**Visit note: turning drive for the load table of a warehouse vehicle**

The customer builds vehicles that turn their load table under the shelf. They need a compact geared servo motor with its controller built in and a pinion on its output. They would take 3,000 a year.

**Work**
- 35 N m continuous at the pinion, at 50 rpm or more. 110 N m for two seconds when a loaded table starts.
- Lost motion at the output: 2 arc minutes at most, tooth clearance against the table's ring not counted.
- 48 V from the battery through a slow 15 A fuse. Commands over CAN.
- The table has its own lock and home sensor. The stop circuit cuts the 48 V.

**Fit**
- The table's ring: module 2, 20 degrees, 25 mm wide, its middle 54 mm in front of the mounting plate's rear face. The pinion must have 40 teeth.
- The plate has an 86 mm bore and eight M5 threads on a 96 mm circle. The drive goes in from behind with its pinion on.
- One of those threads faces a frame rail 53 mm from the axis. The harness arrives a quarter turn from the rail, from the plate's side, with one supply lead and one CAN lead, each 6 mm thick.
- At most 220 mm long, 120 mm across and 5 kg.

**Surroundings**
- Indoors, 0 to 40 °C, with cardboard dust everywhere. Dust-tight to IP6X; no water. The pinion itself runs in the open.

**Money and shop**
- Works cost: 450 euros at most.
- We are a precision machining shop. We can't wind motors, and we can't cut teeth finer than module 1. Volume justifies some dedicated tooling, but not forging dies.

The designer's answer:

**What the table asks of the drive**

Forty teeth of module 2 give a pitch radius of 40 mm. Rated torque is then 35 / 0.040 = 875 N at the teeth, and the start is 110 / 0.040 = 2,750 N. With the separating force that becomes 2,750 / cos 20° = 2.9 kN, hanging in front of the plate. This side load shapes the front half, and the 86 mm bore limits its diameter.

**1. Motor and gear in one line**

A 60 mm motor beside an 85 mm gear would measure 145 mm across, against 120. In line, the widest piece is the 107 mm flange. The order from the front is pinion, output bearing, gear, motor, electronics. That takes 198 mm.

**2. A strain wave gear of 51:1**

A two-stage planetary gear is the obvious rival. But 0.02 mm of tooth play at a 30 mm radius is already 2.3 arc minutes, and the limit is 2. A strain wave gear keeps many teeth in mesh and reaches the ratio in one stage.

The ratio has a narrow window. I assume 70 % efficiency through gear and seals.
- Speed: a 3,000 rpm motor must give 50 rpm, so 60:1 at most.
- Torque: a motor with a 3.2 N m peak must give 110 N m, so 110 / (3.2 × 0.7) = 49:1 at least.

At 51:1 the output runs at 58.8 rpm. The set's ring is 85 mm across. In the case 2.75 mm of metal remains between it and the mounting holes, so there is little room for a larger one. In the cup's 0.4 mm wall the peak shear is 110,000 / (2π × 30.5² × 0.4) = 47 MPa. Its teeth are finer than we can cut, so the matched set is bought. A complete gearhead would spend the cost aim on turning and grinding that we do ourselves.

**3. One crossed roller bearing carries the pinion**

The middle of the table's ring lies 27 mm in front of the rollers: 2.9 kN × 27 mm = 78 N m of tilt, or 115 N m if that ring bears only on its outer edge. Two thin ball bearings, 10 mm apart, would each see 115 / 0.010 = 11.5 kN from tilt alone. Crossed rollers take tilt, thrust and side load in races 15 mm wide. Roller pressure, bearing life and the pinion's tooth stress are still to be calculated.

There are 38 rollers on a 62 mm circle, graded for 0.004 mm of preload. The outer race is split so that they can be laid in. Both halves are 100Cr6, hardened through. The output flange is the inner race; only its raceway and seal land are induction hardened, because it also holds the M8 and M6 threads.

Eight M6 screws clamp the cup on a 30 mm circle. At 14.6 kN each and 0.15 friction they hold 8 × 14.6 × 0.15 × 15 = 263 N m. Eight M8 hold the pinion, with more preload on a larger circle.

**4. A steel case at the bearing, aluminium from the adapter back**

The reducer case centres the bearing's steel rear race and the gear set's ductile iron ring with 0.01 mm of play. An aluminium spigot of 70 mm would outgrow its race by 12 × 10⁻⁶ × 70 × 40 = 0.034 mm for 40 °C of warming, and jam. So the case is C45. The adapter behind it is aluminium, which saves about 0.5 kg.

Case and adapter have a flat 50 mm from the axis for the rail. It opens one mounting hole into a slot.

**5. A motor built around bought windings**

Peak torque needs 110 / (51 × 0.7) = 3.1 N m, or about 21 A at 0.149 N m per ampere. Stator, leads and power board are laid out for 22 A. Rated duty needs 0.98 N m of the motor's 1.27.

We buy stator and rotor without a frame. The housing is a 60 mm square extrusion whose corner notches let the M5 motor screws pass. A 6202 bearing locates the shaft in front; a 6000 floats behind on a wave washer. An Oldham coupling in the gear set lets the cam float 0.2 mm each way, so the motor's pilots can be plain slip fits.

The table's own lock and home sensor make a brake and an output encoder unnecessary, which serves the cost aim.

**6. Electronics behind the shaft end**

Boards beside the motor would need a separate encoder board and cable. Behind it, the control board carries the angle chip on the axis, 2.1 mm from a magnet on the shaft. The power board sits 8 mm further back, its six MOSFETs pressed through a soft pad against the finned cover. When the stop circuit opens, a brake chopper is to hold the bus at 61 V; its switch and resistor aren't in the model yet and must be sized for their share of the turning table's energy. The winding takes the rest when the controller shorts the phases.

Both leads leave forward through a split opening in the base, a quarter turn from the flat. Their common plane lies 35 mm from the axis, which leaves 2 mm between them and the motor's side.

**7. Keeping dust out**

The joints of the reducer and the electronics have four O-rings and two flat gaskets; the motor housing meets its two shields metal to metal. Lip seals run on the output flange and on a sleeve on the motor shaft; the second also keeps grease out of the motor. Sealing washers sit under the base screws, and a moulded seal grips both leads. Indoors, blackening protects the external steel only under an oil film, which has yet to be proved in cardboard dust.

**Making it, 3,000 a year**

- Pinion: turned from quenched and tempered 42CrMo4, hobbed, teeth induction hardened.
- Output flange and races: turned from bar and bearing tube, hardened, ground.
- Reducer case, cup clamp, end washer: turned C45. Rotor shaft: turned C45, seats ground.
- Adapter: turned 6061-T6, both pilots bored in one chucking.
- Shields, base, cover: die-cast A380 with at least 1° of outside draft, machined only at seats and holes. The cost aim decides this; milling four hollow pieces from solid would take machine time on every unit.
- Motor housing: sawn 6063-T6 extrusion, bored and tapped.
- Cable clamp: milled 6061-T6. Magnet holder: turned brass.
- Lead seal: moulded nitrile. Gaskets, thermal pad, nameplate and its film: die cut.
- Boards: etched FR4, parts soldered on.
- Bought: gear set, stator, rotor, rollers, ball bearings, seals, connectors, screws, hot-surface signs.

**Putting it together**

1. Fit rotor and rear bearing to the shaft. Fix the front bearing in its shield with the circlip, then add shaft, sleeve and seal.
2. Lay the rollers between flange and rear race, close the front race, and add the case, cup and ring. Grease for life.
3. Bond the stator into the housing at 120 °C, so that the aluminium shrinks onto it. Fit the rear shield, passing the plugs through its window.
4. Drop in the wave washer, guide the rotor in, and screw on front shield and adapter.
5. Key the wave generator to the shaft and ease it into the cup. Tighten eight M5 screws, then bolt on the pinion.
6. Fit magnet, base, boards, plugs, lead seal and clamp. Then the cover goes on; two ribs inside allow only one position. The nameplate, its film and the two hot-surface signs come last.

For service, four screws free the cover and expose the power board and its plugs.

**Check against the brief**

- 35 N m at 50 rpm: motor sized for it, 58.8 rpm at rated motor speed; continuous heating to be tested. I estimate that the housing could approach 100 °C. Metal that hot burns at a touch, so the motor carries two yellow hot-surface signs, on the sides to the left and right of the nameplate. One faces away from the rail and shows whole past the electronics from 26° off the axis; the other shows once the drive is out. The manual must keep hands off until the drive has cooled. At 100 °C nitrile seals and gear grease are at or past their usual limits, so the heat flow must be worked out before release.
- 110 N m for two seconds: motor torque suffices by 4 %, if efficiency reaches 70 %. Below 67 %, likeliest with cold grease at 0 °C, stator and rotor must grow. To be tested, with the gear set's peak rating confirmed by its supplier.
- Lost motion of 2 arc minutes: to be tested, once the gear set's supplier has stated its hysteresis.
- 48 V, 15 A slow fuse: a peak at full speed draws about 25 A (estimate). Fuse to be tested over two seconds; if it blows, the controller has to cap the speed at peak torque.
- CAN: socket, plug and lead are there, transceiver and surge suppressor still to be drawn. The suppressor guards against static discharge, not long surges; to be tested.
- Ring: met. 40 teeth, 30 mm wide, 2.5 mm beyond the ring at each end.
- Plate: met. Pinion 83.96 mm and bearing 85 mm pass the 86 mm bore. The electronics base overhangs four of the mounting screws, which need an angled key.
- Rail: met. The flat clears it by 3 mm, but the M5 head there by only 0.75 mm, so that screw takes no washer.
- Leads: place and size met, with two 6.2 mm openings that face the plate a quarter turn from the flat. Whether the leads stand the hot motor 2 mm away has to be asked of the buyer.
- Length, width, mass: met, with 198 mm of 220, 107 mm of 120 and 4.2 kg of 5.
- IP6X: to be tested, above all where the motor housing meets its shields without a gasket; if dust gets in, those joints need sealant. 0 to 40 °C: to be tested at both ends.
- 450 euros: not costed, which must be done before tooling is ordered. Castings, the bought gear set, and leaving out brake and second encoder serve it.

One trade-off and one further open point remain. After power-up the table must be homed, since the encoder knows only one motor turn. The magnet's field, an estimated 32 to 49 mT, nearly fills the chip's 30 to 50 mT window, so it has to be measured on the first drives, cold and at full heat. Outside the window, the magnet or its gap must change.

design.py (build123d, millimetres) builds the pieces and their assembly, and ends with product, the parts list, where each made piece names the folder of its shop programs. Its other words: bodies: what moves as one, the first standing still; joins: how the copies of a body hold; joints: a tree, each at 0 in the pose drawn; flexible: thin and springy; couples: gears, screws, belts and cables; cables: drawn only; order: each copy with the way it comes from, and how far; show: about six seconds of the product at work; stands: false if it is held, hung or bolted down; mounted: what a wall, door or bench holds; part_of: the larger machine; carries: the load of its use; yearly: how many are made in a year; spec: the ratings, loads, sizes and flows of such a product; drives: what moves each axis; unit: two parts of one bought reducer or screw. Part 1 of 2:

FILE: design.py
"""Every piece is drawn about its own z axis, +z toward the rear cover, +x toward the flange's flat and -y toward the leads."""

import math

from build123d import *


# ---- Shop standards
LEAD, EDGE, ROOT = 0.5, 0.3, -0.5  # lead-in chamfer, edge break, radius in a shoulder (negative: round)
SLIP, BOND, SNUG = 0.03, 0.04, 0.02  # play on the diameter: of a pilot, of a bonded seat, of a close sliding fit
CLOSE = 0.01  # and of the pilots that centre the output bearing and the gear set
SEAT_FIT, SEAL_GRIP, PLUG_GRIP = 0.01, 0.2, 0.04  # interference: of a bearing on m5, of a rubber-cased seal, of a plug
PITCH = {2.5: 0.45, 3: 0.5, 4: 0.7, 5: 0.8, 6: 1, 8: 1.25}
TAP_DRILL = {2.5: 2.05, 3: 2.5, 4: 3.3, 5: 4.2, 6: 5, 8: 6.8}
CLEAR = {2.5: 2.9, 3: 3.4, 4: 4.5, 5: 5.5, 6: 6.6, 8: 9}
HEAD = {2.5: (4.5, 2), 3: (5.5, 2.5), 4: (7, 3), 5: (8.5, 4), 6: (10, 5), 8: (13, 6)}  # ISO 4762: head and key
POINT, RUN_OUT = 140, 2  # drill point; pitches of drilled hole under a thread
DRAFT, CORE_DRAFT = 1.5, 3  # die castings, outside and in pockets
CORD, GLAND_W, GLAND_H = 1, 1.4, 0.75  # O-rings and their glands
FITTED = 0.8  # share of its thickness that a squeezed gasket keeps

# ---- Ratings
RATIO, MOTOR_RPM, RATED_NM, PEAK_NM, TOOTH_LOAD, VOLTS = 51, 3000, 35, 110, 2900, 48
RATED_A, PEAK_A = 8.5, 22  # at 0.149 N m an ampere and 70 % through gear and seals, the peak torque takes 20.6 A

# ---- Pinion
MODULE, TEETH, PRESSURE_ANGLE, BACKLASH = 2, 40, 20, 0.03
TIP_D, FACE_W, TIP_CHAMFER, TOOTH_FILLET = 83.96, 30, 1, 0.4
HUB_D, HUB_L, PINION_BORE = 60, 3, 25.5
PINION_L = FACE_W + HUB_L
PINION_WEB, PINION_HOLE, PINION_SINK = 10, 14, 13.5  # metal under the screws
OUTPUT_PCD, OUTPUT_RECESS, RECESS_L, OUTPUT_THREAD = 42, 20, 5, 12  # output face of a size 25 unit: 8 x M8, 20 H7

# ---- Crossed roller bearing
BODY_D, RACES_W, NOSE_D, NOSE_L = 85, 15, 72, 3
RACE_PCD, RACE_SCREWS, TIE_ANGLE = 78.5, 16, 78.75
OUTPUT_W = 18.5
FRONT_W, RACE_PILOT, RACE_STEP, APEX_GAP = 5.5, 70, 3, 0.4  # the front race's skirt centres it on the rear race
ROLLER_PCD, ROLLER_D, ROLLER_L, ROLLERS = 62, 5, 4.8, 38
PRELOAD = 0.004  # on a roller's diameter, set by picking the rollers' grade for the measured raceway
INNER_D, OUTER_BORE, RELIEF_W, RELIEF_D, SEAT_RELIEF = 61, 63, 1.3, 54.6, 0.5
SEAL_LAND, SEAL_LAND_L, OUTPUT_SEAL_D, SEAL_W = 60, 5, 68, 4
VEE = (ROLLER_D - PRELOAD) / math.sqrt(2)  # half the diagonal of the raceway
REAR_W = RACES_W - FRONT_W

# ---- Reducer case and adapter: 86 h7 pilot, 8 x 5.5 on a 96 circle
FLANGE_D, FLANGE_T, FLANGE_FLAT, FLANGE_PCD = 107, 10, 50, 96
PILOT_D, PILOT_L, CASE_L, ADAPTER_L = 86, 5.5, 27.5, 18
CASE_BORE, CASE_SPIGOT_L, RING_SEAT = 66, 3, 6
RACE_THREAD, RING_THREAD, MOTOR_THREAD = 6.5, 7.5, 9.5
GREASE_D, ADAPTER_LAND = 60, 6

# ---- Strain wave set, size 25, 102 teeth on the cup and 104 in the ring
RING_D, RING_W, RING_BORE, RING_PCD, RING_SCREWS, RING_SINK = 85, 10, 62.8, 75, 16, 4.2
CUP_L, CUP_BORE, CUP_WALL, CUP_BAND_D, CUP_BAND_L = 33, 60.6, 0.4, 62.6, 11
BOSS_D, BOSS_T, BOSS_BORE, BOSS_PCD, BOSS_SEAT, BOSS_SCREW, BOSS_THREAD = 40, 4, 16, 30, 2, 6, 10.5
PLATE_D, PLATE_FOOT, PLATE_RELIEF, PLATE_T = 45.5, 39.5, 0.7, 3  # it bears on the boss only, and stands clear of the diaphragm
WAVE, WAVE_W, WAVE_RING, WAVE_BALL, WAVE_BALLS, CAM_D = 1.2, 9, 1.2, 5.5, 23, 45.6
CAM_HUB_D, CAM_HUB_L, OLDHAM_D, OLDHAM_T, TONGUE_W, TONGUE_H = 24, 20, 32, 2.3, 5, 1.5
FLOAT, END_PLAY = 0.2, 0.1  # the Oldham coupling lets the cam find the ring's centre
HUB_CLIP = (22.9, 29, 1.2)  # DIN 471 24 x 1.2
WASHER_D, WASHER_T = 20, 4  # it bridges the hub's bore under the end screw's preload

# ---- Motor, 60 mm frame: 50 h7 pilot, 4 x 5.5 on a 70 circle, 14 mm shaft with a 5 mm key
FRAME, NOTCH, NOTCH_R, LOBE_R, CORNER_D = 60, 20, 4.75, 1.5, 80
MOTOR_PCD, MOTOR_PILOT, MOTOR_PILOT_L = 70, 50, 3
FRONT_T, HOUSING_L, REAR_T = 6, 60, 4
LOBE_X, LOBE_Y, LOBE_THREAD = 26.2, 16.8, 9  # screws in the housing's lobes
FRONT_LOBE_X = 25.7  # the front screws stand further in, which leaves a wall beside their counterbores
FRONT_SINK, REAR_SINK = (6.5, 3.2), (5, 2.6)  # the front ones have the diameter of DIN 974-1 for M3
HOUSING_BORE, SPIGOT_L, SPIGOT_WALL = 55, 2.5, 2.2
STATOR_D, STATOR_BORE, STACK_L, STACK_AT, SLOTS = 56, 30, 35, 17.5, 12
YOKE, TOOTH_W, SHOE, SLOT_MOUTH, INSULATOR_T, END_TURN, COIL_W = 3, 4.4, 1.4, 2, 1, 4, 2.1
ROTOR_D, ROTOR_CORE_D, SLEEVE_T, POLES, POLE_ARC = 29, 23.6, 0.2, 10, 31
FRONT_BEARING, REAR_BEARING = (15, 35, 11), (10, 26, 8)  # 6202 and 6000
BALLS, BALL_SHARE = 8, 0.3  # ball diameter over the difference of outside and bore
FRONT_BEARING_AT, FRONT_BOSS_D, FRONT_BOSS_END, FRONT_POCKET = 3, 41.5, 17, 2
SHAFT_SEAL_D, SHAFT_SEAL_SEAT, SHIELD_HOLE, BEARING_RELIEF = 28, 4.2, 22, 30
CIRCLIP_D, CIRCLIP_T, CIRCLIP_GROOVE = 37, 1.5, 1.6  # DIN 472 35 x 1.5
REAR_BEARING_AT, REAR_BOSS_D, SPRING_GAP, REAR_HOLE = -5, 31, 1.3, 19
BASE_PILOT, BASE_PILOT_L = 32, 2
SHAFT_D, SHAFT_OUT, SHAFT_STEP, SHAFT_THREAD = 14, 29.5, 9.5, 11.5
SHAFT_RELIEF = 8  # the thread begins this deep, so the end screw stretches over two diameters and keeps its preload
SEAL_RING_D, SEAL_RING_L = 20, 13  # IR 15 x 20 x 13
COLLAR_D, ROTOR_SEAT, REAR_SHOULDER, TAIL_D, TAIL_AT, TAIL_L = 20, 16, 13, 6, 69.2, 2.5
KEY_W, KEY_L, KEY_AT, KEYWAY_DEPTH = 5, 16, -19.5, 3  # DIN 6885 A
HOLDER_D, HOLDER_L, MAGNET_D, MAGNET_T = 9, 5.3, 6, 1.5  # magnet and gap suit the encoder chip's 30 to 50 mT
WINDOW_W, WINDOW_SPAN, WINDOW_R, WINDOW_ANGLE, LINER_T = 7.5, 8.5, 20.5, 60, 0.55  # the motor's leads pass it with their plugs on
LABEL_L, LABEL_W, LABEL_R, LABEL_T, LABEL_AT = 50, 30, 2, 0.2, 33
FILM_MARGIN, FILM_T = 2, 0.1
SIGN_SIDE, SIGN_R = 25, 1  # hot-surface signs, on the two sides next to the nameplate's

# ---- Electronics housing
BASE_D, BASE_FLATS, BASE_T, COVER_PCD = 96, 89, 6.5, 90
FLOOR_T, POCKET_D, LAND_Y, LIP_D, LIP_L, LIP_END = 3, 74.5, -22, 78.6, 3.5, -19.5
MOTOR_GASKET, COVER_GASKET, SEALING_WASHER = (51, 57, 1), (80.6, 84.8, 1.5), (3, 7.5, 1)  # bore, outside, thickness
POST_X, POST_Y, POST_D, POST_L, POST_THREAD = 23, 8, 6.5, 8.2, 5.2
EARTH_AT, EARTH_THREAD = (-27, -25.5), 4
CLAMP_W, CLAMP_Y, CLAMP_SHOULDER, CLAMP_PAD_W, CLAMP_R, CLAMP_GAP = 43, -35, -41.5, 23, 2, 0.2
CLAMP_ROOT = 1.7  # a milled corner
CABLE_X, CABLE_HOLE, CABLE_D = 8.5, 6.2, 6
CLAMP_SCREW_X, CLAMP_THREAD, CLAMP_SCREW_Z = 18, 7, 2.9
DOWEL_X, DOWEL_D, DOWEL_L, DOWEL_HOLE, DOWEL_DEPTH = 14.4, 2, 6, 2.05, 3.6  # two dowels hold the clamp flush under the cover's gasket
CHAMBER_D, CHAMBER_AT, REBATE_W, REBATE_AT = 8, 1.3, 1, 5.2  # the lead seal's room
SEAL_SQUEEZE, RIB_H, RIB_W, RIB_PITCH = 0.25, 0.15, 1, 2.2
COVER_D, COVER_FLANGE_T, COVER_L, COVER_EDGE, COVER_FLATS, SCALLOP_D = 85, 3.5, 19.5, 1, 84, 6.4
COVER_BORE, COVER_END_T, COVER_DRAFT = 79, 2.5, 1
KEY_RIB_D, KEY_RIB_R, KEY_RIB_ANGLE = 4, 40.4, -33  # two ribs beside the ends of the base's lip let the cover on one way only
FIN_D, FIN_H, FIN_T, FIN_PITCH, FINS, FIN_R, FIN_DRAFT = 82, 5, 2.9, 5, 16, 0.9, 5
FIN_END_SLOPE, FIN_END_R = 30, 6  # the fins run down to the cover's rim

# ---- Boards
BOARD_T, BOARD_HOLE, SPACER_L, SPACER_AF, SPACER_STUD = 1.6, 3.2, 8, 5, 6
CONTROL_D, CONTROL_END, CONTROL_Y, CAN_TAB_W, CAN_TAB_END = 68, 27.5, (-15, 12), 11, -24
POWER_D, SUPPLY_NOTCH, PHASE_NOTCH = 75, (-15, 13, -23), (-13, 5.5, 15.5)  # notches: from x, to x, floor
FET_PITCH, FET_Y, FET_SIZE = 6, 7, (5.1, 6, 1)
PAD_L, PAD_W, PAD_R, PAD_T, PAD_FITTED = 36, 8, 1, 2, 1.55
HEADER_X, HEADER_PITCH, HEADER_ROWS, HEADER_BASE, HEADER_HOLE = -29.5, 2, 8, 2, 0.8
SOCKET_H, SOCKET_DEPTH, HEADER_PIN_L = 4.3, 3.7, 4.7
PHASE_Y, THERMISTOR_X = 23.5, -7
XT_HEIGHT, XT_BODY, XT_PINS, XT_PEGS, XT_PLUG = 5.2, 9, 13.2, 3.2, 6  # AMASS XT30PW and MR30PW, from the mouth
XT30, MR30 = (13.4, 2, 5, 11), (15.5, 3, 3.5, 13)  # width, poles, pitch, span of the pegs
XT_PIN_HOLE, XT_PEG_HOLE = 1.9, 1
GH_PITCH, GH_HEIGHT, GH_BODY, GH_PLUG, GH_SETBACK = 1.25, 4.25, 4.1, 2.2, 0.8  # JST GH
CAPACITOR_D, CAPACITOR_H, CAPACITOR_AT = 10, 10.2, [(-20.5, 21.5), (20.5, -21.5), (-21.3, -20.8), (31, 0)]
ENCODER_SIZE = (4, 5, 1.6)

# ---- Stations along the axis, from the motor's mounting face
AXIS_HEIGHT = FLANGE_D / 2
Z_CASE = -ADAPTER_L
Z_RING = Z_CASE - RING_SEAT
Z_RACES = Z_CASE - CASE_L
Z_SPLIT = Z_RACES - REAR_W
Z_OUTPUT = Z_RACES - OUTPUT_W
Z_CUP = Z_RACES - BOSS_SEAT
Z_WAVE = Z_CUP + CUP_L - WAVE_W
Z_SEAL_RING = FRONT_BEARING_AT - SEAL_RING_L
Z_CAM = Z_SEAL_RING - CAM_HUB_L
Z_STACK = FRONT_T + STACK_AT
Z_REAR = FRONT_T + HOUSING_L
Z_REAR_BEARING = Z_REAR + REAR_BEARING_AT
Z_BASE = Z_REAR + REAR_T
Z_COVER = Z_BASE + BASE_T
Z_CONTROL = Z_BASE + POST_L
Z_POWER = Z_CONTROL + BOARD_T + SPACER_L
Z_PAD = Z_POWER + BOARD_T + FET_SIZE[2] + PAD_FITTED
RACEWAY_AT = OUTPUT_W - REAR_W
CAM_AT = Z_WAVE - Z_CAM
MOTOR_SEAT, COVER_SEAT = FITTED * MOTOR_GASKET[2], FITTED * COVER_GASKET[2]
ADAPTER_RECESS = RING_W - RING_SEAT + 0.2
HEAT_LAND = Z_PAD - Z_COVER


def tan(degrees):
    return math.tan(math.radians(degrees))


def polar(r, degrees):
    return r * math.cos(math.radians(degrees)), r * math.sin(math.radians(degrees))


def circle_of(d, count, start=0):
    return [polar(d / 2, start + 360 * k / count) for k in range(count)]


def corners(x, y):
    return [(x, y), (-x, y), (-x, -y), (x, -y)]


def in_line(pitch, count):
    return [pitch * (k - (count - 1) / 2) for k in range(count)]


# ---- Hole patterns
OUTPUT_HOLES = circle_of(OUTPUT_PCD, 8)
BOSS_HOLES = circle_of(BOSS_PCD, 8, 22.5)
RACE_HOLES = circle_of(RACE_PCD, RACE_SCREWS)
TIE_HOLES = circle_of(RACE_PCD, 4, TIE_ANGLE)
RING_HOLES = circle_of(RING_PCD, RING_SCREWS, 180 / RING_SCREWS)
MOUNT_HOLES = circle_of(FLANGE_PCD, 8)
ADAPTER_HOLES = circle_of(FLANGE_PCD, 8, 22.5)
MOTOR_HOLES = circle_of(MOTOR_PCD, 4, 45)
LOBE_HOLES = corners(LOBE_X, LOBE_Y)
FRONT_HOLES = corners(FRONT_LOBE_X, LOBE_Y)
SHIELD_HOLES = corners(LOBE_Y, LOBE_X)
COVER_HOLES = circle_of(COVER_PCD, 4, 45)
POSTS = corners(POST_X, POST_Y)
WINDOW = Rot(0, 0, WINDOW_ANGLE - 90) * Pos(0, WINDOW_R)
WINDOW_ENDS = [(WINDOW * Pos(x, 0)).position for x in in_line(WINDOW_SPAN, 2)]
CABLES, CLAMP_SCREWS, DOWELS = (in_line(2 * x, 2) for x in (CABLE_X, CLAMP_SCREW_X, DOWEL_X))
KEY_RIBS = [polar(KEY_RIB_R, angle) for angle in (KEY_RIB_ANGLE, 180 - KEY_RIB_ANGLE)]
FETS = [(x, FET_Y) for x in in_line(FET_PITCH, 6)]
HEADER_PINS = [(x, y) for y in in_line(HEADER_PITCH, HEADER_ROWS) for x in in_line(HEADER_PITCH, 2)]
SUPPLY_MOUTH = Location((-CABLE_X, SUPPLY_NOTCH[2], 0), (0, 180, 0))  # on the power board's underside
PHASE_MOUTH = Location((PHASE_NOTCH[1], PHASE_Y, 0), (0, 180, 90))
CAN_MOUTH = Location((CABLE_X, CAN_TAB_END + GH_SETBACK, BOARD_T))  # on the control board's top
THERMISTOR_MOUTH = Location((THERMISTOR_X, CONTROL_Y[1] - GH_SETBACK, BOARD_T), (0, 0, 180))

# ---- Half sections of the turned pieces: (radius, z), and a chamfer or, if negative, a radius on that corner
PINION_OUTSIDE = [(TIP_D / 2, -PINION_L, TIP_CHAMFER), (TIP_D / 2, -HUB_L, TIP_CHAMFER), (HUB_D / 2, -HUB_L, ROOT), (HUB_D / 2, 0, LEAD),
                  ((OUTPUT_RECESS - SLIP) / 2, 0, ROOT), ((OUTPUT_RECESS - SLIP) / 2, RECESS_L - 1, LEAD)]
PINION_INSIDE = [(PINION_HOLE / 2, RECESS_L - 1, EDGE), (PINION_HOLE / 2, -PINION_WEB), (PINION_BORE / 2, -PINION_WEB, ROOT), (PINION_BORE / 2, -PINION_L, LEAD)]

INNER_MOUTH = INNER_D / 2 - (ROLLER_PCD / 2 - VEE)  # half the width of the groove at the rim
OUTPUT_FRONT = [(0, RECESS_L), (OUTPUT_RECESS / 2, RECESS_L, ROOT), (OUTPUT_RECESS / 2, 0, LEAD)]
OUTPUT_OUTSIDE = [(SEAL_LAND / 2, 0, LEAD), (SEAL_LAND / 2, SEAL_LAND_L), (INNER_D / 2, SEAL_LAND_L + LEAD), (INNER_D / 2, RACEWAY_AT - INNER_MOUTH),
                  ((ROLLER_PCD + RELIEF_W) / 2 - VEE, RACEWAY_AT - RELIEF_W / 2), (RELIEF_D / 2, RACEWAY_AT - RELIEF_W / 2),
                  (RELIEF_D / 2, RACEWAY_AT + RELIEF_W / 2), ((ROLLER_PCD + RELIEF_W) / 2 - VEE, RACEWAY_AT + RELIEF_W / 2),
                  (INNER_D / 2, RACEWAY_AT + INNER_MOUTH), (INNER_D / 2, OUTPUT_W, LEAD)]
OUTPUT_REAR = [(BOSS_D / 2, OUTPUT_W, EDGE), (BOSS_D / 2, OUTPUT_W - BOSS_SEAT), (BOSS_BORE / 2, OUTPUT_W - BOSS_SEAT),
               (BOSS_BORE / 2, OUTPUT_W - BOSS_SEAT - SEAT_RELIEF), (0, OUTPUT_W - BOSS_SEAT - SEAT_RELIEF)]

OUTER_MOUTH = ROLLER_PCD / 2 + VEE - OUTER_BORE / 2
NOSE_END, PILOT_FLOOR = -FRONT_W - NOSE_L, REAR_W - CASE_SPIGOT_L - 0.3
FRONT_RACE_OUTSIDE = [(NOSE_D / 2, NOSE_END, EDGE), (NOSE_D / 2, -FRONT_W, ROOT), (BODY_D / 2, -FRONT_W, EDGE), (BODY_D / 2, RACE_STEP, 0.2)]
FRONT_RACE_INSIDE = [(RACE_PILOT / 2 + GLAND_W, RACE_STEP), (RACE_PILOT / 2 + GLAND_W, RACE_STEP - GLAND_H), (RACE_PILOT / 2, RACE_STEP - GLAND_H, 0.2),
                     (RACE_PILOT / 2, (RACE_PILOT - ROLLER_PCD) / 2 - VEE), (OUTER_BORE / 2, -OUTER_MOUTH), (OUTER_BORE / 2, NOSE_END + SEAL_W + 0.2),
                     (OUTPUT_SEAL_D / 2, NOSE_END + SEAL_W + 0.2, ROOT), (OUTPUT_SEAL_D / 2, NOSE_END, LEAD)]
REAR_RACE_OUTSIDE = [((RACE_PILOT - CLOSE) / 2, APEX_GAP, EDGE), ((RACE_PILOT - CLOSE) / 2, RACE_STEP, ROOT), (BODY_D / 2, RACE_STEP, 0.2), (BODY_D / 2, REAR_W, EDGE)]
REAR_RACE_INSIDE = [(RACE_PILOT / 2 + GLAND_W, REAR_W), (RACE_PILOT / 2 + GLAND_W, REAR_W - GLAND_H), (RACE_PILOT / 2, REAR_W - GLAND_H, 0.2),
                    (RACE_PILOT / 2, PILOT_FLOOR, ROOT), (OUTER_BORE / 2, PILOT_FLOOR), (OUTER_BORE / 2, OUTER_MOUTH), (ROLLER_PCD / 2 + VEE - APEX_GAP, APEX_GAP)]

CASE_END = -CASE_L - CASE_SPIGOT_L
CASE_OUTSIDE = [((RACE_PILOT - CLOSE) / 2, CASE_END, EDGE), ((RACE_PILOT - CLOSE) / 2, -CASE_L), (BODY_D / 2, -CASE_L, EDGE), (BODY_D / 2, -FLANGE_T - PILOT_L - LEAD),
                (PILOT_D / 2, -FLANGE_T - PILOT_L), (PILOT_D / 2, -FLANGE_T, ROOT), (FLANGE_D / 2, -FLANGE_T, LEAD), (FLANGE_D / 2, 0, EDGE)]
CASE_INSIDE = [(RING_D / 2, 0, EDGE), (RING_D / 2, -RING_SEAT), (CASE_BORE / 2, -RING_SEAT, LEAD), (CASE_BORE / 2, CASE_END, EDGE)]

ADAPTER_OUTSIDE = [(FLANGE_D / 2, -ADAPTER_L, EDGE), (FLANGE_D / 2, 0, LEAD)]
ADAPTER_INSIDE = [(MOTOR_PILOT / 2 + GLAND_W, 0), (MOTOR_PILOT / 2 + GLAND_W, -GLAND_H), (MOTOR_PILOT / 2, -GLAND_H, 0.2),
                  (MOTOR_PILOT / 2, -ADAPTER_LAND, EDGE), (GREASE_D / 2, -ADAPTER_LAND, ROOT), (GREASE_D / 2, ADAPTER_RECESS - ADAPTER_L, LEAD),
                  (RING_D / 2, ADAPTER_RECESS - ADAPTER_L), (RING_D / 2, GLAND_H - ADAPTER_L, EDGE),
                  (RING_D / 2 + GLAND_W, GLAND_H - ADAPTER_L), (RING_D / 2 + GLAND_W, -ADAPTER_L)]

PLATE_OUTSIDE = [((BOSS_BORE - SLIP) / 2, 0.5 - BOSS_T, EDGE), ((BOSS_BORE - SLIP) / 2, 0), (PLATE_FOOT / 2, 0), (PLATE_D / 2, PLATE_RELIEF), (PLATE_D / 2, PLATE_T, EDGE)]
WASHER_OUTSIDE = [(WASHER_D / 2, 0, EDGE), (WASHER_D / 2, WASHER_T, EDGE)]

FRONT_SEAT_END = FRONT_BEARING_AT + FRONT_BEARING[2]
SHAFT_OUTSIDE = [((SHAFT_D - SNUG) / 2, -SHAFT_OUT, LEAD), ((SHAFT_D - SNUG) / 2, -SHAFT_STEP), ((FRONT_BEARING[0] + SEAT_FIT) / 2, -SHAFT_STEP, 0.2),
                 ((FRONT_BEARING[0] + SEAT_FIT) / 2, FRONT_SEAT_END), (COLLAR_D / 2, FRONT_SEAT_END, EDGE), (COLLAR_D / 2, Z_STACK, EDGE),
                 ((ROTOR_SEAT - BOND) / 2, Z_STACK), ((ROTOR_SEAT - BOND) / 2, Z_STACK + STACK_L, LEAD), (REAR_SHOULDER / 2, Z_STACK + STACK_L, ROOT),
                 (REAR_SHOULDER / 2, Z_REAR_BEARING, EDGE), ((REAR_BEARING[0] + SEAT_FIT) / 2, Z_REAR_BEARING), ((REAR_BEARING[0] + SEAT_FIT) / 2, TAIL_AT, EDGE),
                 ((TAIL_D - BOND) / 2, TAIL_AT), ((TAIL_D - BOND) / 2, TAIL_AT + TAIL_L, EDGE)]
HOLDER_OUTSIDE = [(HOLDER_D / 2, 0, EDGE), (HOLDER_D / 2, HOLDER_L, EDGE)]
HOLDER_INSIDE = [((MAGNET_D + 0.1) / 2, HOLDER_L, 0.2), ((MAGNET_D + 0.1) / 2, HOLDER_L - MAGNET_T), (TAIL_D / 4, HOLDER_L - MAGNET_T),
                 (TAIL_D / 4, TAIL_L + 0.2), (TAIL_D / 2, TAIL_L + 0.2), (TAIL_D / 2, 0, EDGE)]

HOUSING_INSIDE = [(STATOR_D / 2, HOUSING_L, EDGE), (STATOR_D / 2, STACK_AT), (HOUSING_BORE / 2, STACK_AT), (HOUSING_BORE / 2, 0, EDGE)]

FRONT_SPIGOT_END, SEAL_FLOOR = FRONT_T + SPIGOT_L, SHAFT_SEAL_SEAT - MOTOR_PILOT_L
FRONT_RIM = HOUSING_BORE / 2 - SPIGOT_WALL
FRONT_SHIELD_PILOT = [((MOTOR_PILOT - SLIP) / 2, -MOTOR_PILOT_L, EDGE), ((MOTOR_PILOT - SLIP) / 2, 0)]
FRONT_SHIELD_SPIGOT = [((HOUSING_BORE - SLIP) / 2, FRONT_T), ((HOUSING_BORE - SLIP) / 2, FRONT_SPIGOT_END, EDGE)]
FRONT_SHIELD_POCKET = [(FRONT_RIM, FRONT_SPIGOT_END), (FRONT_RIM - (FRONT_SPIGOT_END - FRONT_POCKET) * tan(CORE_DRAFT), FRONT_POCKET, -1),
                       (FRONT_BOSS_D / 2 + (FRONT_BOSS_END - FRONT_POCKET) * tan(DRAFT), FRONT_POCKET, -1), (FRONT_BOSS_D / 2, FRONT_BOSS_END)]
FRONT_SHIELD_INSIDE = [(FRONT_BEARING[1] / 2, FRONT_BOSS_END, LEAD), (FRONT_BEARING[1] / 2, FRONT_SEAT_END + CIRCLIP_GROOVE), (CIRCLIP_D / 2, FRONT_SEAT_END + CIRCLIP_GROOVE),
                       (CIRCLIP_D / 2, FRONT_SEAT_END), (FRONT_BEARING[1] / 2, FRONT_SEAT_END), (FRONT_BEARING[1] / 2, FRONT_BEARING_AT),
                       (BEARING_RELIEF / 2, FRONT_BEARING_AT), (BEARING_RELIEF / 2, FRONT_BEARING_AT - 0.5), (SHIELD_HOLE / 2, FRONT_BEARING_AT - 0.5),
                       (SHIELD_HOLE / 2, SEAL_FLOOR), (SHAFT_SEAL_D / 2, SEAL_FLOOR), (SHAFT_SEAL_D / 2, -MOTOR_PILOT_L, LEAD)]

REAR_BOSS_END, SPRING_FLOOR = REAR_BEARING_AT - 0.5, REAR_BEARING_AT + REAR_BEARING[2] + SPRING_GAP
REAR_RIM = STATOR_D / 2 - SPIGOT_WALL
REAR_SHIELD_POCKET = [(REAR_BOSS_D / 2, REAR_BOSS_END), (REAR_BOSS_D / 2 - REAR_BOSS_END * tan(CORE_DRAFT), 0, -0.8),
                      (REAR_RIM - SPIGOT_L * tan(2 * CORE_DRAFT), 0, -0.8), (REAR_RIM, -SPIGOT_L)]
REAR_SHIELD_SPIGOT = [((STATOR_D - SLIP) / 2, -SPIGOT_L, EDGE), ((STATOR_D - SLIP) / 2, 0)]
REAR_SHIELD_PILOT = [((BASE_PILOT - SLIP) / 2, REAR_T), ((BASE_PILOT - SLIP) / 2, REAR_T + BASE_PILOT_L, EDGE)]
REAR_SHIELD_INSIDE = [(REAR_HOLE / 2, REAR_T + BASE_PILOT_L), (REAR_HOLE / 2, SPRING_FLOOR), ((REAR_BEARING[1] + SNUG) / 2, SPRING_FLOOR), ((REAR_BEARING[1] + SNUG) / 2, REAR_BOSS_END, LEAD)]

COVER_FLOOR = COVER_L - COVER_END_T
COVER_TOP_R = COVER_D / 2 - (COVER_L - COVER_FLANGE_T) * tan(COVER_DRAFT)

CLAMP_STEP, CLAMP_H = CLAMP_SHOULDER - CLAMP_Y, -BASE_FLATS / 2 - CLAMP_Y
CLAMP_HALF = [(CLAMP_W / 2, 0, -CLAMP_R - CLAMP_GAP), (CLAMP_W / 2, CLAMP_STEP), (CLAMP_PAD_W / 2, CLAMP_STEP, -CLAMP_ROOT), (CLAMP_PAD_W / 2, CLAMP_H)]
CLAMP_OUTLINE = CLAMP_HALF + [(-x, *rest) for x, *rest in CLAMP_HALF[::-1]]

UP, FLIP = (Align.CENTER, Align.CENTER, Align.MIN), Rot(180, 0, 0)


# ---- Sketches and cutters that several pieces use
def eased(points):
    """A closed outline with its corners chamfered or rounded: (r, z, radius of the arc that ends there, + turning left, or 0)."""
    path = []
    for before, (r, z, *size), after in zip(points[-1:] + points[:-1], points, points[1:] + points[:1]):
        if not size:
            path.append((r, z, 0))
            continue
        corner = Vector(r, z)
        back, on = (Vector(*before[:2]) - corner).normalized(), (Vector(*after[:2]) - corner).normalized()
        leg = size[0] if size[0] > 0 else -size[0] / tan(back.get_angle(on) / 2)
        start, end = corner + back * leg, corner + on * leg
        path += [(start.X, start.Y, 0), (end.X, end.Y, math.copysign(min(size[0], 0), on.cross(back).Z))]
    return path


def section(points, plane=Plane.XZ):
    """A sketch through such corners: half of a round piece, unless another plane is named."""
    path = eased(list(points))
    with BuildSketch(plane) as half:
        with BuildLine():
            for (*start, _), (*end, radius) in zip(path[-1:] + path[:-1], path):
                if math.dist(start, end) > 1e-6:
                    RadiusArc(tuple(start), tuple(end), -radius) if radius else Line(tuple(start), tuple(end))
        make_face()
    return half.sketch


def tapped_hole(size, depth):
    """A blind thread with its drilled run-out, from z = 0 down."""
    core, bottom = TAP_DRILL[size] / 2, -depth - RUN_OUT * PITCH[size]
    with BuildPart() as hole:
        revolve(section([(0, 0), (size / 2, 0), (size / 2, -depth), (core, -depth), (core, bottom), (0, bottom - core / tan(POINT / 2))]), Axis.Z)
    return hole.part


def blind_hole(d, depth):
    """A drilled hole with its point, from z = 0 down."""
    with BuildPart() as hole:
        revolve(section([(0, 0), (d / 2, 0), (d / 2, -depth), (0, -depth - d / 2 / tan(POINT / 2))]), Axis.Z)
    return hole.part


def from_rear(points, z):
    return [Location((x, y, z)) for x, y in points]


def from_front(points, z):
    return [Location((x, y, z), (180, 0, 0)) for x, y in points]


def from_below(xs, y):
    return [Location((x, y, CLAMP_SCREW_Z), (90, 0, 0)) for x in xs]


def level_face(part, z):
    return part.faces().filter_by(Plane.XY).filter_by_position(Axis.Z, z - 0.01, z + 0.01)[0]


def motor_outline(less=0):
    """The square frame with a notch for the screw heads in each corner, drawn in by the draft."""
    with BuildSketch() as outline:
        Rectangle(FRAME - 2 * less, FRAME - 2 * less)
        with GridLocations(FRAME, FRAME, 2, 2):
            RectangleRounded(FRAME - 2 * (NOTCH - less), FRAME - 2 * (NOTCH - less), NOTCH_R + less, mode=Mode.SUBTRACT)
        fillet([v for v in outline.vertices() if max(abs(v.X), abs(v.Y)) > FRAME / 2 - less - 0.01], LOBE_R - less)
    return outline.sketch


def window(less=0):
    """The slot for the motor's leads, in the rear shield and the base."""
    with BuildSketch() as slot:
        with Locations(WINDOW):
            SlotCenterToCenter(WINDOW_SPAN, WINDOW_W - 2 * less)
    return slot.sketch


def clamp_seat(less=0):
    """The base's notch for the cable clamp, from the middle of its floor outward."""
    with BuildSketch() as seat:
        with Locations((0, -less)):
            RectangleRounded(CLAMP_W + 2 * (CLAMP_GAP - less), CLAMP_W, CLAMP_R - less, align=(Align.CENTER, Align.MAX))
    return seat.sketch


def squared_disc(d, flats, z0, z1):
    """A die-cast flange, a disc with four flats, full size at z0 and drafted toward z1."""
    less = abs(z1 - z0) * tan(DRAFT)
    with BuildPart() as flange:
        with BuildSketch(Plane.XY.offset(z0)):
            Rectangle(flats, flats)
        extrude(amount=z1 - z0, taper=DRAFT)
        revolve(section([(0, z0), (d / 2, z0), (d / 2 - less, z1), (0, z1)]), Axis.Z, mode=Mode.INTERSECT)
    return flange.part


def tooth_gap():
    """The room between two involute teeth, about the x axis."""
    pitch_r, angle = MODULE * TEETH / 2, math.radians(PRESSURE_ANGLE)
    base_r, root_r, out_r = pitch_r * math.cos(angle), pitch_r - 1.25 * MODULE, pitch_r + 1.2 * MODULE

    def half_gap(r):
        roll = math.acos(min(base_r / r, 1))
        return math.degrees((math.pi * MODULE / 2 + BACKLASH) / (2 * pitch_r) + math.tan(roll) - roll - math.tan(angle) + angle)

    radii = [root_r + TOOTH_FILLET + (out_r - root_r - TOOTH_FILLET) * (k / 6) ** 1.5 for k in range(7)]
    upper = [polar(r, half_gap(r)) for r in radii]
    lower = [(x, -y) for x, y in upper]
    floor_x, floor_y = polar(root_r, half_gap(root_r) - math.degrees(TOOTH_FILLET / root_r))
    with BuildSketch() as gap:
        with BuildLine():
            floor = ThreePointArc((floor_x, -floor_y), (root_r, 0), (floor_x, floor_y))
            TangentArc(floor @ 1, upper[0], tangent=floor % 1)
            TangentArc(floor @ 0, lower[0], tangent=-(floor % 0))
            Spline(upper)
            Spline(lower)
            Line(upper[-1], lower[-1])
        make_face()
    return gap.sketch


# ---- Output end
def make_pinion():
    gap = tooth_gap()
    with BuildPart() as pinion:
        revolve(section(PINION_OUTSIDE + PINION_INSIDE), Axis.Z)
        with Locations(*from_front(OUTPUT_HOLES, -PINION_L)):
            CounterBoreHole(CLEAR[8] / 2, PINION_SINK / 2, PINION_L - PINION_WEB)
        with BuildSketch(Plane.XY.offset(-PINION_L - 1)):
            with PolarLocations(0, TEETH, 180 / TEETH):
                add(gap)
        extrude(amount=FACE_W + 2, mode=Mode.SUBTRACT, clean=False)
    return pinion.part


def make_output_flange():
    """Inner race of the crossed roller bearing; the pinion is bolted to its front, the flexspline to its back."""
    front, rear = tapped_hole(8, OUTPUT_THREAD), tapped_hole(BOSS_SCREW, BOSS_THREAD)
    with BuildPart() as flange:
        revolve(section(OUTPUT_FRONT + OUTPUT_OUTSIDE + OUTPUT_REAR), Axis.Z)
        with Locations(*from_front(OUTPUT_HOLES, 0)):
            add(front, mode=Mode.SUBTRACT)
        with Locations(*from_rear(BOSS_HOLES, OUTPUT_W - BOSS_SEAT)):
            add(rear, mode=Mode.SUBTRACT)
    return flange.part


def make_front_race():
    with BuildPart() as race:
        revolve(section(FRONT_RACE_OUTSIDE + FRONT_RACE_INSIDE), Axis.Z)
        with Locations(*RACE_HOLES, *TIE_HOLES):
            Hole(CLEAR[3] / 2)
    return race.part


def make_rear_race():
    with BuildPart() as race:
        revolve(section(REAR_RACE_OUTSIDE + REAR_RACE_INSIDE), Axis.Z)
        with Locations(*RACE_HOLES):
            Hole(CLEAR[3] / 2)
        with Locations(*TIE_HOLES):
            Hole(3 / 2)
    return race.part


def make_roller():
    with BuildPart() as roller:
        Cylinder(ROLLER_D / 2, ROLLER_L)
        chamfer(roller.edges().filter_by(GeomType.CIRCLE), EDGE)
    return roller.part


def make_lip_seal(shaft, outside):
    """The sealing lip points to +z, the dust lip to -z."""
    lip, rim = shaft / 2, outside / 2
    with BuildPart() as seal:
        revolve(section([(rim, 0, EDGE), (rim, SEAL_W, EDGE), (rim - 1.1, SEAL_W), (rim - 1.1, 1.2), (lip + 1.5, 1.2), (lip + 1.5, SEAL_W - 0.4),
                         (lip + 0.5, SEAL_W - 0.4), (lip - 0.15, SEAL_W - 1.2), (lip + 0.7, 1), (lip - 0.05, 0.3), (lip + 0.2, 0)]), Axis.Z)
    return seal.part


# ---- Reducer
def make_reducer_case():
    front, rear = tapped_hole(3, RACE_THREAD), tapped_hole(4, RING_THREAD)
    with BuildPart() as case:
        revolve(section(CASE_OUTSIDE + CASE_INSIDE), Axis.Z)
        with Locations(*MOUNT_HOLES):
            Hole(CLEAR[5] / 2)
        with Locations(*ADAPTER_HOLES):
            Hole(5 / 2)
        with Locations(*from_front(RACE_HOLES, -CASE_L)):
            add(front, mode=Mode.SUBTRACT)
        with Locations(*from_rear(RING_HOLES, -RING_SEAT)):
            add(rear, mode=Mode.SUBTRACT)
        split(bisect_by=Plane.YZ.offset(FLANGE_FLAT), keep=Keep.BOTTOM)  # the flat opens one mounting hole into a slot
    return case.part


def make_adapter():
    thread = tapped_hole(5, MOTOR_THREAD)
    with BuildPart() as adapter:
        revolve(section(ADAPTER_OUTSIDE + ADAPTER_INSIDE), Axis.Z)
        with Locations(*MOUNT_HOLES, *ADAPTER_HOLES):
            Hole(CLEAR[5] / 2)
        with Locations(*MOTOR_HOLES):
            add(thread, mode=Mode.SUBTRACT)
        split(bisect_by=Plane.YZ.offset(FLANGE_FLAT), keep=Keep.BOTTOM)
    return adapter.part


def make_circular_spline():
    """Its 104 teeth are left out"""
    outside = (RING_D - CLOSE) / 2
    with BuildPart() as ring:
        revolve(section([(RING_BORE / 2, 0, EDGE), (outside, 0, EDGE), (outside, RING_W, EDGE), (RING_BORE / 2, RING_W, EDGE)]), Axis.Z)
        with Locations(*from_rear(RING_HOLES, RING_W)):
            CounterBoreHole(CLEAR[4] / 2, HEAD[4][0] / 2 + 0.25, RING_SINK)
    return ring.part


def make_flexspline():
    """The cam bends its rim oval, into mesh at two places; drawn round and without its 102 teeth"""
    bore, wall, boss, band = CUP_BORE / 2, CUP_BORE / 2 + CUP_WALL, (BOSS_D - CLOSE) / 2, CUP_L - CUP_BAND_L
    with BuildPart() as cup:
        revolve(section([(BOSS_BORE / 2, 0, EDGE), (boss, 0, EDGE), (boss, BOSS_T - CUP_WALL, -0.8), (wall, BOSS_T - CUP_WALL, -1.4), (wall, band - 1.5),
                         (CUP_BAND_D / 2, band), (CUP_BAND_D / 2, CUP_L, EDGE), (bore, CUP_L), (bore, BOSS_T, -1), (BOSS_BORE / 2, BOSS_T, EDGE)]), Axis.Z)
        with Locations(*BOSS_HOLES):
            Hole(CLEAR[BOSS_SCREW] / 2)
    return cup.part


def make_wave_hub():
    """Keyed and clamped on the shaft; the slot across its flange drives the Oldham disc."""
    sleeve, (groove, _, clip) = CAM_HUB_D / 2, HUB_CLIP
    neck, flange = CAM_AT - END_PLAY, CAM_AT + WAVE_W + OLDHAM_T + 2 * END_PLAY
    with BuildPart() as hub:
        revolve(section([(SHAFT_D / 2, 0, EDGE), (sleeve, 0, LEAD), (sleeve, neck - clip), (groove / 2, neck - clip), (groove / 2, neck), (sleeve, neck), (sleeve, flange),
                         (OLDHAM_D / 2, flange), (OLDHAM_D / 2, CAM_HUB_L, EDGE), (SHAFT_D / 2, CAM_HUB_L, EDGE)]), Axis.Z)
        with Locations((0, SHAFT_D / 2 - KEYWAY_DEPTH + KEY_W + 0.3, 0)):
            Box(KEY_W + SNUG, KEY_W, CAM_HUB_L, align=(Align.CENTER, Align.MAX, Align.MIN), mode=Mode.SUBTRACT)
        with BuildSketch(Plane.XY.offset(flange)):
            Rectangle(OLDHAM_D + 1, TONGUE_W + SNUG)
            Circle(sleeve, mode=Mode.SUBTRACT)
        extrude(amount=CAM_HUB_L - flange, mode=Mode.SUBTRACT)
    return hub.part


def make_oldham_disc():
    """Two tongues to each side, crossed: those behind slide in the hub, those in front in the cam."""
    with BuildPart() as disc:
        Cylinder(OLDHAM_D / 2, OLDHAM_T, align=UP)
        with Locations((0, 0, OLDHAM_T), Location((0, 0, -TONGUE_H), (0, 0, 90))):
            Box(OLDHAM_D - 1, TONGUE_W, TONGUE_H, align=UP)
        Hole(CAM_HUB_D / 2 + FLOAT)
    return disc.part


def make_wave_cam():
    with BuildPart() as cam:
        with BuildSketch():
            Ellipse(CAM_D / 2, CAM_D / 2 - WAVE)
            Circle(CAM_HUB_D / 2 + FLOAT, mode=Mode.SUBTRACT)
            with PolarLocations((CAM_D + CAM_HUB_D) / 4 - WAVE / 2, 6):
                Circle(2.75, mode=Mode.SUBTRACT)
        extrude(amount=WAVE_W)
        with BuildSketch(Plane.XY.offset(WAVE_W)):
            SlotCenterToCenter(OLDHAM_D, TONGUE_W + SNUG, rotation=90)
        extrude(amount=-TONGUE_H, mode=Mode.SUBTRACT)
    return cam.part


def make_hub_clip():
    """Drawn as an even ring without its eyes"""
    bore, outside, thickness = HUB_CLIP
    with BuildPart() as clip:
        revolve(section([(bore / 2, 0), (outside / 2, 0), (outside / 2, thickness), (bore / 2, thickness)]), Axis.Z, 345)
    return clip.part


def make_flexible_bearing():
    """Two thin rings and their balls, sprung over the oval cam."""
    inner, outer = CAM_D / 2, (CUP_BORE - 2 * SLIP) / 2
    track = (inner + outer) / 2
    with BuildPart() as bearing:
        with BuildSketch():
            for r, mode in ((outer, Mode.ADD), (outer - WAVE_RING, Mode.SUBTRACT), (inner + WAVE_RING, Mode.ADD), (inner, Mode.SUBTRACT)):
                Ellipse(r, r - WAVE, mode=mode)
        extrude(amount=WAVE_W)
        with Locations(*[(x * track, y * (track - WAVE), WAVE_W / 2) for x, y in circle_of(2, WAVE_BALLS, 5)]):
            Sphere(WAVE_BALL / 2, rotation=(0, 0, 3))
    return bearing.part


def make_cup_clamp():
    with BuildPart() as plate:
        revolve(section([(0, PLATE_OUTSIDE[0][1]), *PLATE_OUTSIDE, (0, PLATE_T)]), Axis.Z)
        with Locations(*BOSS_HOLES):
            Hole(CLEAR[BOSS_SCREW] / 2)
    return plate.part


def make_end_washer():
    with BuildPart() as washer:
        revolve(section([(0, 0), *WASHER_OUTSIDE, (0, WASHER_T)]), Axis.Z)
        Hole(CLEAR[5] / 2)
    return washer.part


# ---- Motor
def make_front_shield():
    flange = squared_disc(CORNER_D, FRAME, FRONT_T, 0)
    with BuildPart() as shield:
        add(flange)
        Hole(HOUSING_BORE / 2 - 1)
        revolve(section([*FRONT_SHIELD_PILOT, (FRONT_SHIELD_SPIGOT[0][0], 0), FRONT_SHIELD_SPIGOT[1], *FRONT_SHIELD_POCKET, *FRONT_SHIELD_INSIDE]), Axis.Z)
        with Locations(*MOTOR_HOLES):
            Hole(CLEAR[5] / 2)
        with Locations(*from_front(FRONT_HOLES, 0)):
            CounterBoreHole(CLEAR[3] / 2, FRONT_SINK[0] / 2, FRONT_SINK[1])
    return shield.part


def make_motor_housing():
    m3, m2_5 = tapped_hole(3, LOBE_THREAD), tapped_hole(2.5, LOBE_THREAD - 1)
    with BuildPart() as housing:
        extrude(motor_outline(), HOUSING_L)
        revolve(section([(0, 0), (0, HOUSING_L), (STATOR_D / 2 + EDGE, HOUSING_L), (STATOR_D / 2, HOUSING_L - EDGE), *HOUSING_INSIDE[1:3],
                         (HOUSING_BORE / 2, EDGE), (HOUSING_BORE / 2 + EDGE, 0)]), Axis.Z, mode=Mode.SUBTRACT)
        with Locations(*from_front(FRONT_HOLES, 0), *from_rear(LOBE_HOLES, HOUSING_L)):
            add(m3, mode=Mode.SUBTRACT)
        with Locations(*from_rear(SHIELD_HOLES, HOUSING_L)):
            add(m2_5, mode=Mode.SUBTRACT)
    return housing.part


def rear_plate(z0, z1):
    """The rear shield's plate, full size on the housing and drafted toward the base."""
    with BuildPart() as plate:
        loft([Plane.XY.offset(z) * motor_outline(z * tan(DRAFT)) for z in (z0, z1)], ruled=True)
    return plate.part


def make_rear_shield():
    plate = rear_plate(0, REAR_T)
    with BuildPart() as shield:
        add(plate)
        Hole(STATOR_D / 2 - 1)
        revolve(section([*REAR_SHIELD_POCKET, REAR_SHIELD_SPIGOT[0], (REAR_SHIELD_SPIGOT[1][0], REAR_T), *REAR_SHIELD_PILOT, *REAR_SHIELD_INSIDE]), Axis.Z)
        with Locations(*LOBE_HOLES):
            Hole(CLEAR[3] / 2)
        with Locations(*from_rear(SHIELD_HOLES, REAR_T)):
            CounterBoreHole(CLEAR[2.5] / 2, REAR_SINK[0] / 2, REAR_SINK[1])
        extrude(window(), REAR_T, mode=Mode.SUBTRACT)
    return shield.part


def make_rotor_shaft():
    relief, thread = blind_hole(CLEAR[5], SHAFT_RELIEF), tapped_hole(5, SHAFT_RELIEF + SHAFT_THREAD)
    with BuildPart() as shaft:
        revolve(section([(0, -SHAFT_OUT), *SHAFT_OUTSIDE, (0, TAIL_AT + TAIL_L)]), Axis.Z)
        with Locations(*from_front([(0, 0)], -SHAFT_OUT)):
            add(relief, mode=Mode.SUBTRACT)
            add(thread, mode=Mode.SUBTRACT)
        with BuildSketch(Plane.XZ.offset(-SHAFT_D / 2)):
            with Locations((0, KEY_AT)):
                SlotOverall(KEY_L, KEY_W, rotation=90)
        extrude(amount=KEYWAY_DEPTH, mode=Mode.SUBTRACT)
    return shaft.part


def make_seal_ring():
    """The shaft seal runs on it, and the end screw clamps the wave generator's hub through it and the front bearing against the shaft's collar."""
    bore, outside = FRONT_BEARING[0] / 2, SEAL_RING_D / 2
    with BuildPart() as ring:
        revolve(section([(bore, 0, EDGE), (outside, 0, LEAD), (outside, SEAL_RING_L, EDGE), (bore, SEAL_RING_L, EDGE)]), Axis.Z)
    return ring.part


def make_key():
    with BuildPart() as key:
        with BuildSketch(Plane.XZ):
            SlotOverall(KEY_L - 0.1, KEY_W, rotation=90)
        extrude(amount=-KEY_W)
    return key.part


def stator_outline(outside):
    with BuildSketch() as outline:
        Circle(outside / 2)
        Circle(STATOR_D / 2 - YOKE, mode=Mode.SUBTRACT)
        Circle(STATOR_BORE / 2 + SHOE)
        with PolarLocations((STATOR_BORE + STATOR_D - YOKE) / 4, SLOTS):
            Rectangle((STATOR_D - YOKE - STATOR_BORE) / 2 - 1, TOOTH_W)
        with PolarLocations(STATOR_BORE / 2 + SHOE / 2, SLOTS, 180 / SLOTS):
            Rectangle(2 * SHOE, SLOT_MOUTH, mode=Mode.SUBTRACT)
        Circle(STATOR_BORE / 2, mode=Mode.SUBTRACT)
    return outline.sketch


def make_stator_core():
    with BuildPart() as core:
        extrude(stator_outline(STATOR_D - BOND), STACK_L)
    return core.part


def make_stator_insulator():
    with BuildPart() as insulator:
        extrude(stator_outline(STATOR_D - YOKE), INSULATOR_T)
    return insulator.part


def make_stator_winding():
    """Twelve tooth coils, joined at the rear by the ring of their phase links."""
    inner, outer, over = STATOR_BORE / 2 + SHOE + 0.3, STATOR_D / 2 - YOKE - 0.6, INSULATOR_T + END_TURN
    with BuildPart() as coil:
        for r, turns in ((inner, COIL_W), (outer, COIL_W + 1.7)):
            with BuildSketch(Plane.YZ.offset(r)):
                with Locations((0, STACK_L / 2)):
                    RectangleRounded(TOOTH_W + 2 * turns, STACK_L + 2 * over - 1, 3.5)
        loft(ruled=True)
        with Locations((0, 0, STACK_L / 2)):
            Box(STATOR_D, TOOTH_W, STACK_L + 2 * INSULATOR_T, mode=Mode.SUBTRACT)
    with BuildPart() as winding:
        with PolarLocations(0, SLOTS):
            add(coil.part)
        revolve(section([(inner + 2, STACK_L + over - 1.5), (outer - 1, STACK_L + over - 1.5), (outer - 1, STACK_L + over), (inner + 2, STACK_L + over)]), Axis.Z)
    return winding.part


def make_tube(bore, outside, length):
    with BuildPart() as tube:
        with BuildSketch():
            Circle(outside / 2)
            Circle(bore / 2, mode=Mode.SUBTRACT)
        extrude(amount=length)
    return tube.part

def make_rotor_magnet():
    inner, outer = ROTOR_CORE_D / 2, ROTOR_D / 2 - SLEEVE_T
    with BuildPart() as magnet:
        revolve(section([(inner, 0), (outer, 0), (outer, STACK_L), (inner, STACK_L)]), Axis.Z, POLE_ARC)
    return magnet.part


def make_inner_ring(bore, outside, width):
    """With its balls."""
    depth = outside - bore
    with BuildPart() as ring:
        revolve(section([(bore / 2, 0, EDGE), (bore / 2 + 0.16 * depth, 0), (bore / 2 + 0.16 * depth, width), (bore / 2, width, EDGE)]), Axis.Z)
        with Locations(*from_rear(circle_of((bore + outside) / 2, BALLS, 10), width / 2)):
            Sphere(BALL_SHARE * depth / 2)
    return ring.part


def make_outer_ring(bore, outside, width):
    """With both shields."""
    depth = outside - bore
    lip, shoulder = bore / 2 + 0.16 * depth + 0.3, outside / 2 - 0.15 * depth
    side = [(shoulder, 0.8), (lip, 0.8), (lip, 0.3), (shoulder, 0.3), (shoulder, 0), (outside / 2, 0, EDGE)]
    with BuildPart() as ring:
        revolve(section(side + [(r, width - z, *edge) for r, z, *edge in side[::-1]]), Axis.Z)
        with Locations((0, 0, width / 2)):
            Torus((bore + outside) / 4, BALL_SHARE * depth / 2 + SNUG, mode=Mode.SUBTRACT)
    return ring.part


def make_circlip():
    with BuildPart() as clip:
        with BuildSketch():
            Circle(CIRCLIP_D / 2)
            with Locations((0, 0.6)):
                Circle(CIRCLIP_D / 2 - 2.8, mode=Mode.SUBTRACT)
            with Locations(polar(CIRCLIP_D / 2 - 3.4, 72), polar(CIRCLIP_D / 2 - 3.4, 108)):
                Circle(2.3)
                Circle(1, mode=Mode.SUBTRACT)
            Rectangle(6, CIRCLIP_D, align=(Align.CENTER, Align.MIN), mode=Mode.SUBTRACT)
        extrude(amount=CIRCLIP_T)
    return clip.part


def make_wave_washer():
    """It preloads both bearings. Free it is 0.8 higher than its gap; drawn 0.2 higher"""
    outside, strip = REAR_BEARING[1] - 0.3, 0.3
    wave = [(x, (SPRING_GAP + 0.2 - strip) * (k % 2)) for k, x in enumerate(in_line(outside * 0.3, 5))]
    with BuildPart() as washer:
        with BuildSketch(Plane.XZ):
            with BuildLine():
                lower = Spline(wave, tangents=((1, 0), (1, 0)))
                upper = Spline([(x, z + strip) for x, z in wave], tangents=((1, 0), (1, 0)))
                Line(lower @ 0, upper @ 0)
                Line(lower @ 1, upper @ 1)
            make_face()
        extrude(amount=outside, both=True)
        Cylinder(outside / 2, 4, mode=Mode.INTERSECT)
        Hole(outside / 2 - 2.2)
    return washer.part


def make_magnet_holder():
    with BuildPart() as holder:
        revolve(section(HOLDER_OUTSIDE + HOLDER_INSIDE), Axis.Z)
    return holder.part


def make_encoder_magnet():
    with BuildPart() as magnet:
        Cylinder(MAGNET_D / 2, MAGNET_T, align=UP)
        chamfer(magnet.edges().filter_by(GeomType.CIRCLE), 0.15)
    return magnet.part


def make_nameplate(margin=0, thickness=LABEL_T):
    with BuildPart() as label:
        with BuildSketch():
            RectangleRounded(LABEL_L + 2 * margin, LABEL_W + 2 * margin, LABEL_R)
        extrude(amount=thickness)
    return label.part


def make_nameplate_film():
    """Its margin is rubbed down on the motor; drawn flat"""
    return make_nameplate(FILM_MARGIN, FILM_T)


def make_hot_sign():
    """A triangle that points to the pinion; its border and symbol are printed"""
    with BuildPart() as sign:
        extrude(section([(x, y, -SIGN_R) for x, y in circle_of(2 * SIGN_SIDE / math.sqrt(3), 3)], Plane.XY), LABEL_T, (0, 0, 1))
    return sign.part


# ---- Electronics housing
def base_body(front=0, rear=0):
    """Rim, lip, floor, the land under the leads and four posts; front and rear are the casting's stock on its two faces."""
    face, top, lean = BASE_T + rear, BASE_T + LIP_L, tan(2 * CORE_DRAFT)
    disc = squared_disc(BASE_D, BASE_FLATS, face, -front)
    with BuildPart() as pocket:
        revolve(section([(0, FLOOR_T), (POCKET_D / 2 - (top - FLOOR_T) * tan(CORE_DRAFT), FLOOR_T), (POCKET_D / 2, top), (0, top)]), Axis.Z)
        split(bisect_by=Plane((0, LAND_Y, FLOOR_T), z_dir=(0, 1, lean)))
        fillet(pocket.edges().filter_by(lambda edge: edge.center().Z < top - 0.01), 1)
    with BuildPart() as base:
        add(disc)
        with BuildSketch(Plane.XY.offset(face)):
            Circle(LIP_D / 2 + (rear + (top - face) * tan(CORE_DRAFT) if rear else 0))
            split(bisect_by=Plane((0, LIP_END - rear, 0), z_dir=(0, 1, 0)))
        extrude(amount=top - face, taper=CORE_DRAFT if rear else 0)
        if rear:
            fillet(level_face(base, face).inner_wires()[0].edges().sort_by(SortBy.LENGTH)[-1], -ROOT)
        add(pocket.part, mode=Mode.SUBTRACT)
        with Locations(*from_rear(POSTS, FLOOR_T)):
            Cone(POST_D / 2 + (POST_L - FLOOR_T) * tan(CORE_DRAFT), POST_D / 2 - rear * tan(CORE_DRAFT), POST_L - FLOOR_T + rear, align=UP)
    return base.part


def make_base():
    body, post, earth, clamp = base_body(), tapped_hole(3, POST_THREAD), tapped_hole(3, EARTH_THREAD), tapped_hole(3, CLAMP_THREAD)
    dowel = blind_hole(DOWEL_D, DOWEL_DEPTH)
    with BuildPart() as base:
        add(body)
        Cylinder(MOTOR_GASKET[1] / 2 + 0.2, MOTOR_SEAT, align=UP, mode=Mode.SUBTRACT)
        Hole(BASE_PILOT / 2)
        extrude(window(), FLOOR_T, mode=Mode.SUBTRACT)
        with Locations(*LOBE_HOLES):
            Hole(CLEAR[3] / 2)
        with Locations(*COVER_HOLES):
            Hole(3 / 2)
        with Locations(*from_rear(POSTS, POST_L)):
            add(post, mode=Mode.SUBTRACT)
        with Locations(*from_front([EARTH_AT], 0)):  # for the vehicle's earth strap
            add(earth, mode=Mode.SUBTRACT)
        with BuildSketch():
            with Locations((0, CLAMP_Y)):
                add(clamp_seat())
        extrude(amount=BASE_T, mode=Mode.SUBTRACT)
        with Locations(*from_rear([(x, CLAMP_Y) for x in CABLES], BASE_T)):  # half of each lead's opening
            CounterBoreHole(CABLE_HOLE / 2, CHAMBER_D / 2, BASE_T - CHAMBER_AT)
        with Locations(*from_below(CLAMP_SCREWS, CLAMP_Y)):
            add(clamp, mode=Mode.SUBTRACT)
        with Locations(*from_below(DOWELS, CLAMP_Y)):
            add(dowel, mode=Mode.SUBTRACT)
    return base.part


def make_cable_clamp():
    dowel = blind_hole(DOWEL_HOLE, DOWEL_DEPTH)
    with BuildPart() as clamp:
        extrude(section(CLAMP_OUTLINE, Plane.XY), BASE_T, (0, 0, 1))
        extrude(Plane.XY.offset(REBATE_AT) * (clamp_seat() - clamp_seat(REBATE_W)), BASE_T - REBATE_AT, mode=Mode.SUBTRACT)
        with Locations(*from_rear([(x, 0) for x in CABLES], BASE_T)):
            CounterBoreHole(CABLE_HOLE / 2, CHAMBER_D / 2, BASE_T - CHAMBER_AT)
        with Locations(*from_below(CLAMP_SCREWS, 0)):
            Hole(CLEAR[3] / 2)
        with Locations(*[place * FLIP for place in from_below(DOWELS, 0)]):
            add(dowel, mode=Mode.SUBTRACT)
    return clamp.part


def make_lead_seal():
    """Two ribbed sleeves grip the leads; the strip between them seals the clamp's split line as far as the cover's gasket."""
    bore, outside = CABLE_D / 2, CHAMBER_D / 2 + SEAL_SQUEEZE
    ribs = [(bore - h, (CHAMBER_AT + BASE_T) / 2 + z + dz) for z in in_line(RIB_PITCH, 2) for h, dz in zip((0, RIB_H, RIB_H, 0), in_line(RIB_W / 3, 4))]
    with BuildPart() as sleeve:
        revolve(section([(bore, BASE_T), (outside, BASE_T), (outside, CHAMBER_AT), (bore, CHAMBER_AT), *ribs]), Axis.Z)
    with BuildPart() as seal:
        with BuildSketch(Plane.XY.offset(REBATE_AT)):
            add(clamp_seat())
            add(clamp_seat(REBATE_W + SEAL_SQUEEZE), mode=Mode.SUBTRACT)
            Rectangle(2 * CLAMP_W, -2 * CLAMP_STEP, mode=Mode.INTERSECT)
            with Locations(*[(x, 0) for x in CABLES]):
                Circle(CHAMBER_D / 2, mode=Mode.SUBTRACT)
        extrude(amount=BASE_T - REBATE_AT)
        with Locations(*[(x, 0) for x in CABLES]):
            add(sleeve.part)
    return seal.part


def make_lead_grommet():
    """It lines the window in the rear shield and the base."""
    length = REAR_T + FLOOR_T
    with BuildPart() as grommet:
        extrude(window(-0.08), length)
        extrude(Plane.XY.offset(length) * window(-0.6), 0.8)
        extrude(window(LINER_T), length + 0.8, mode=Mode.SUBTRACT)
    return grommet.part
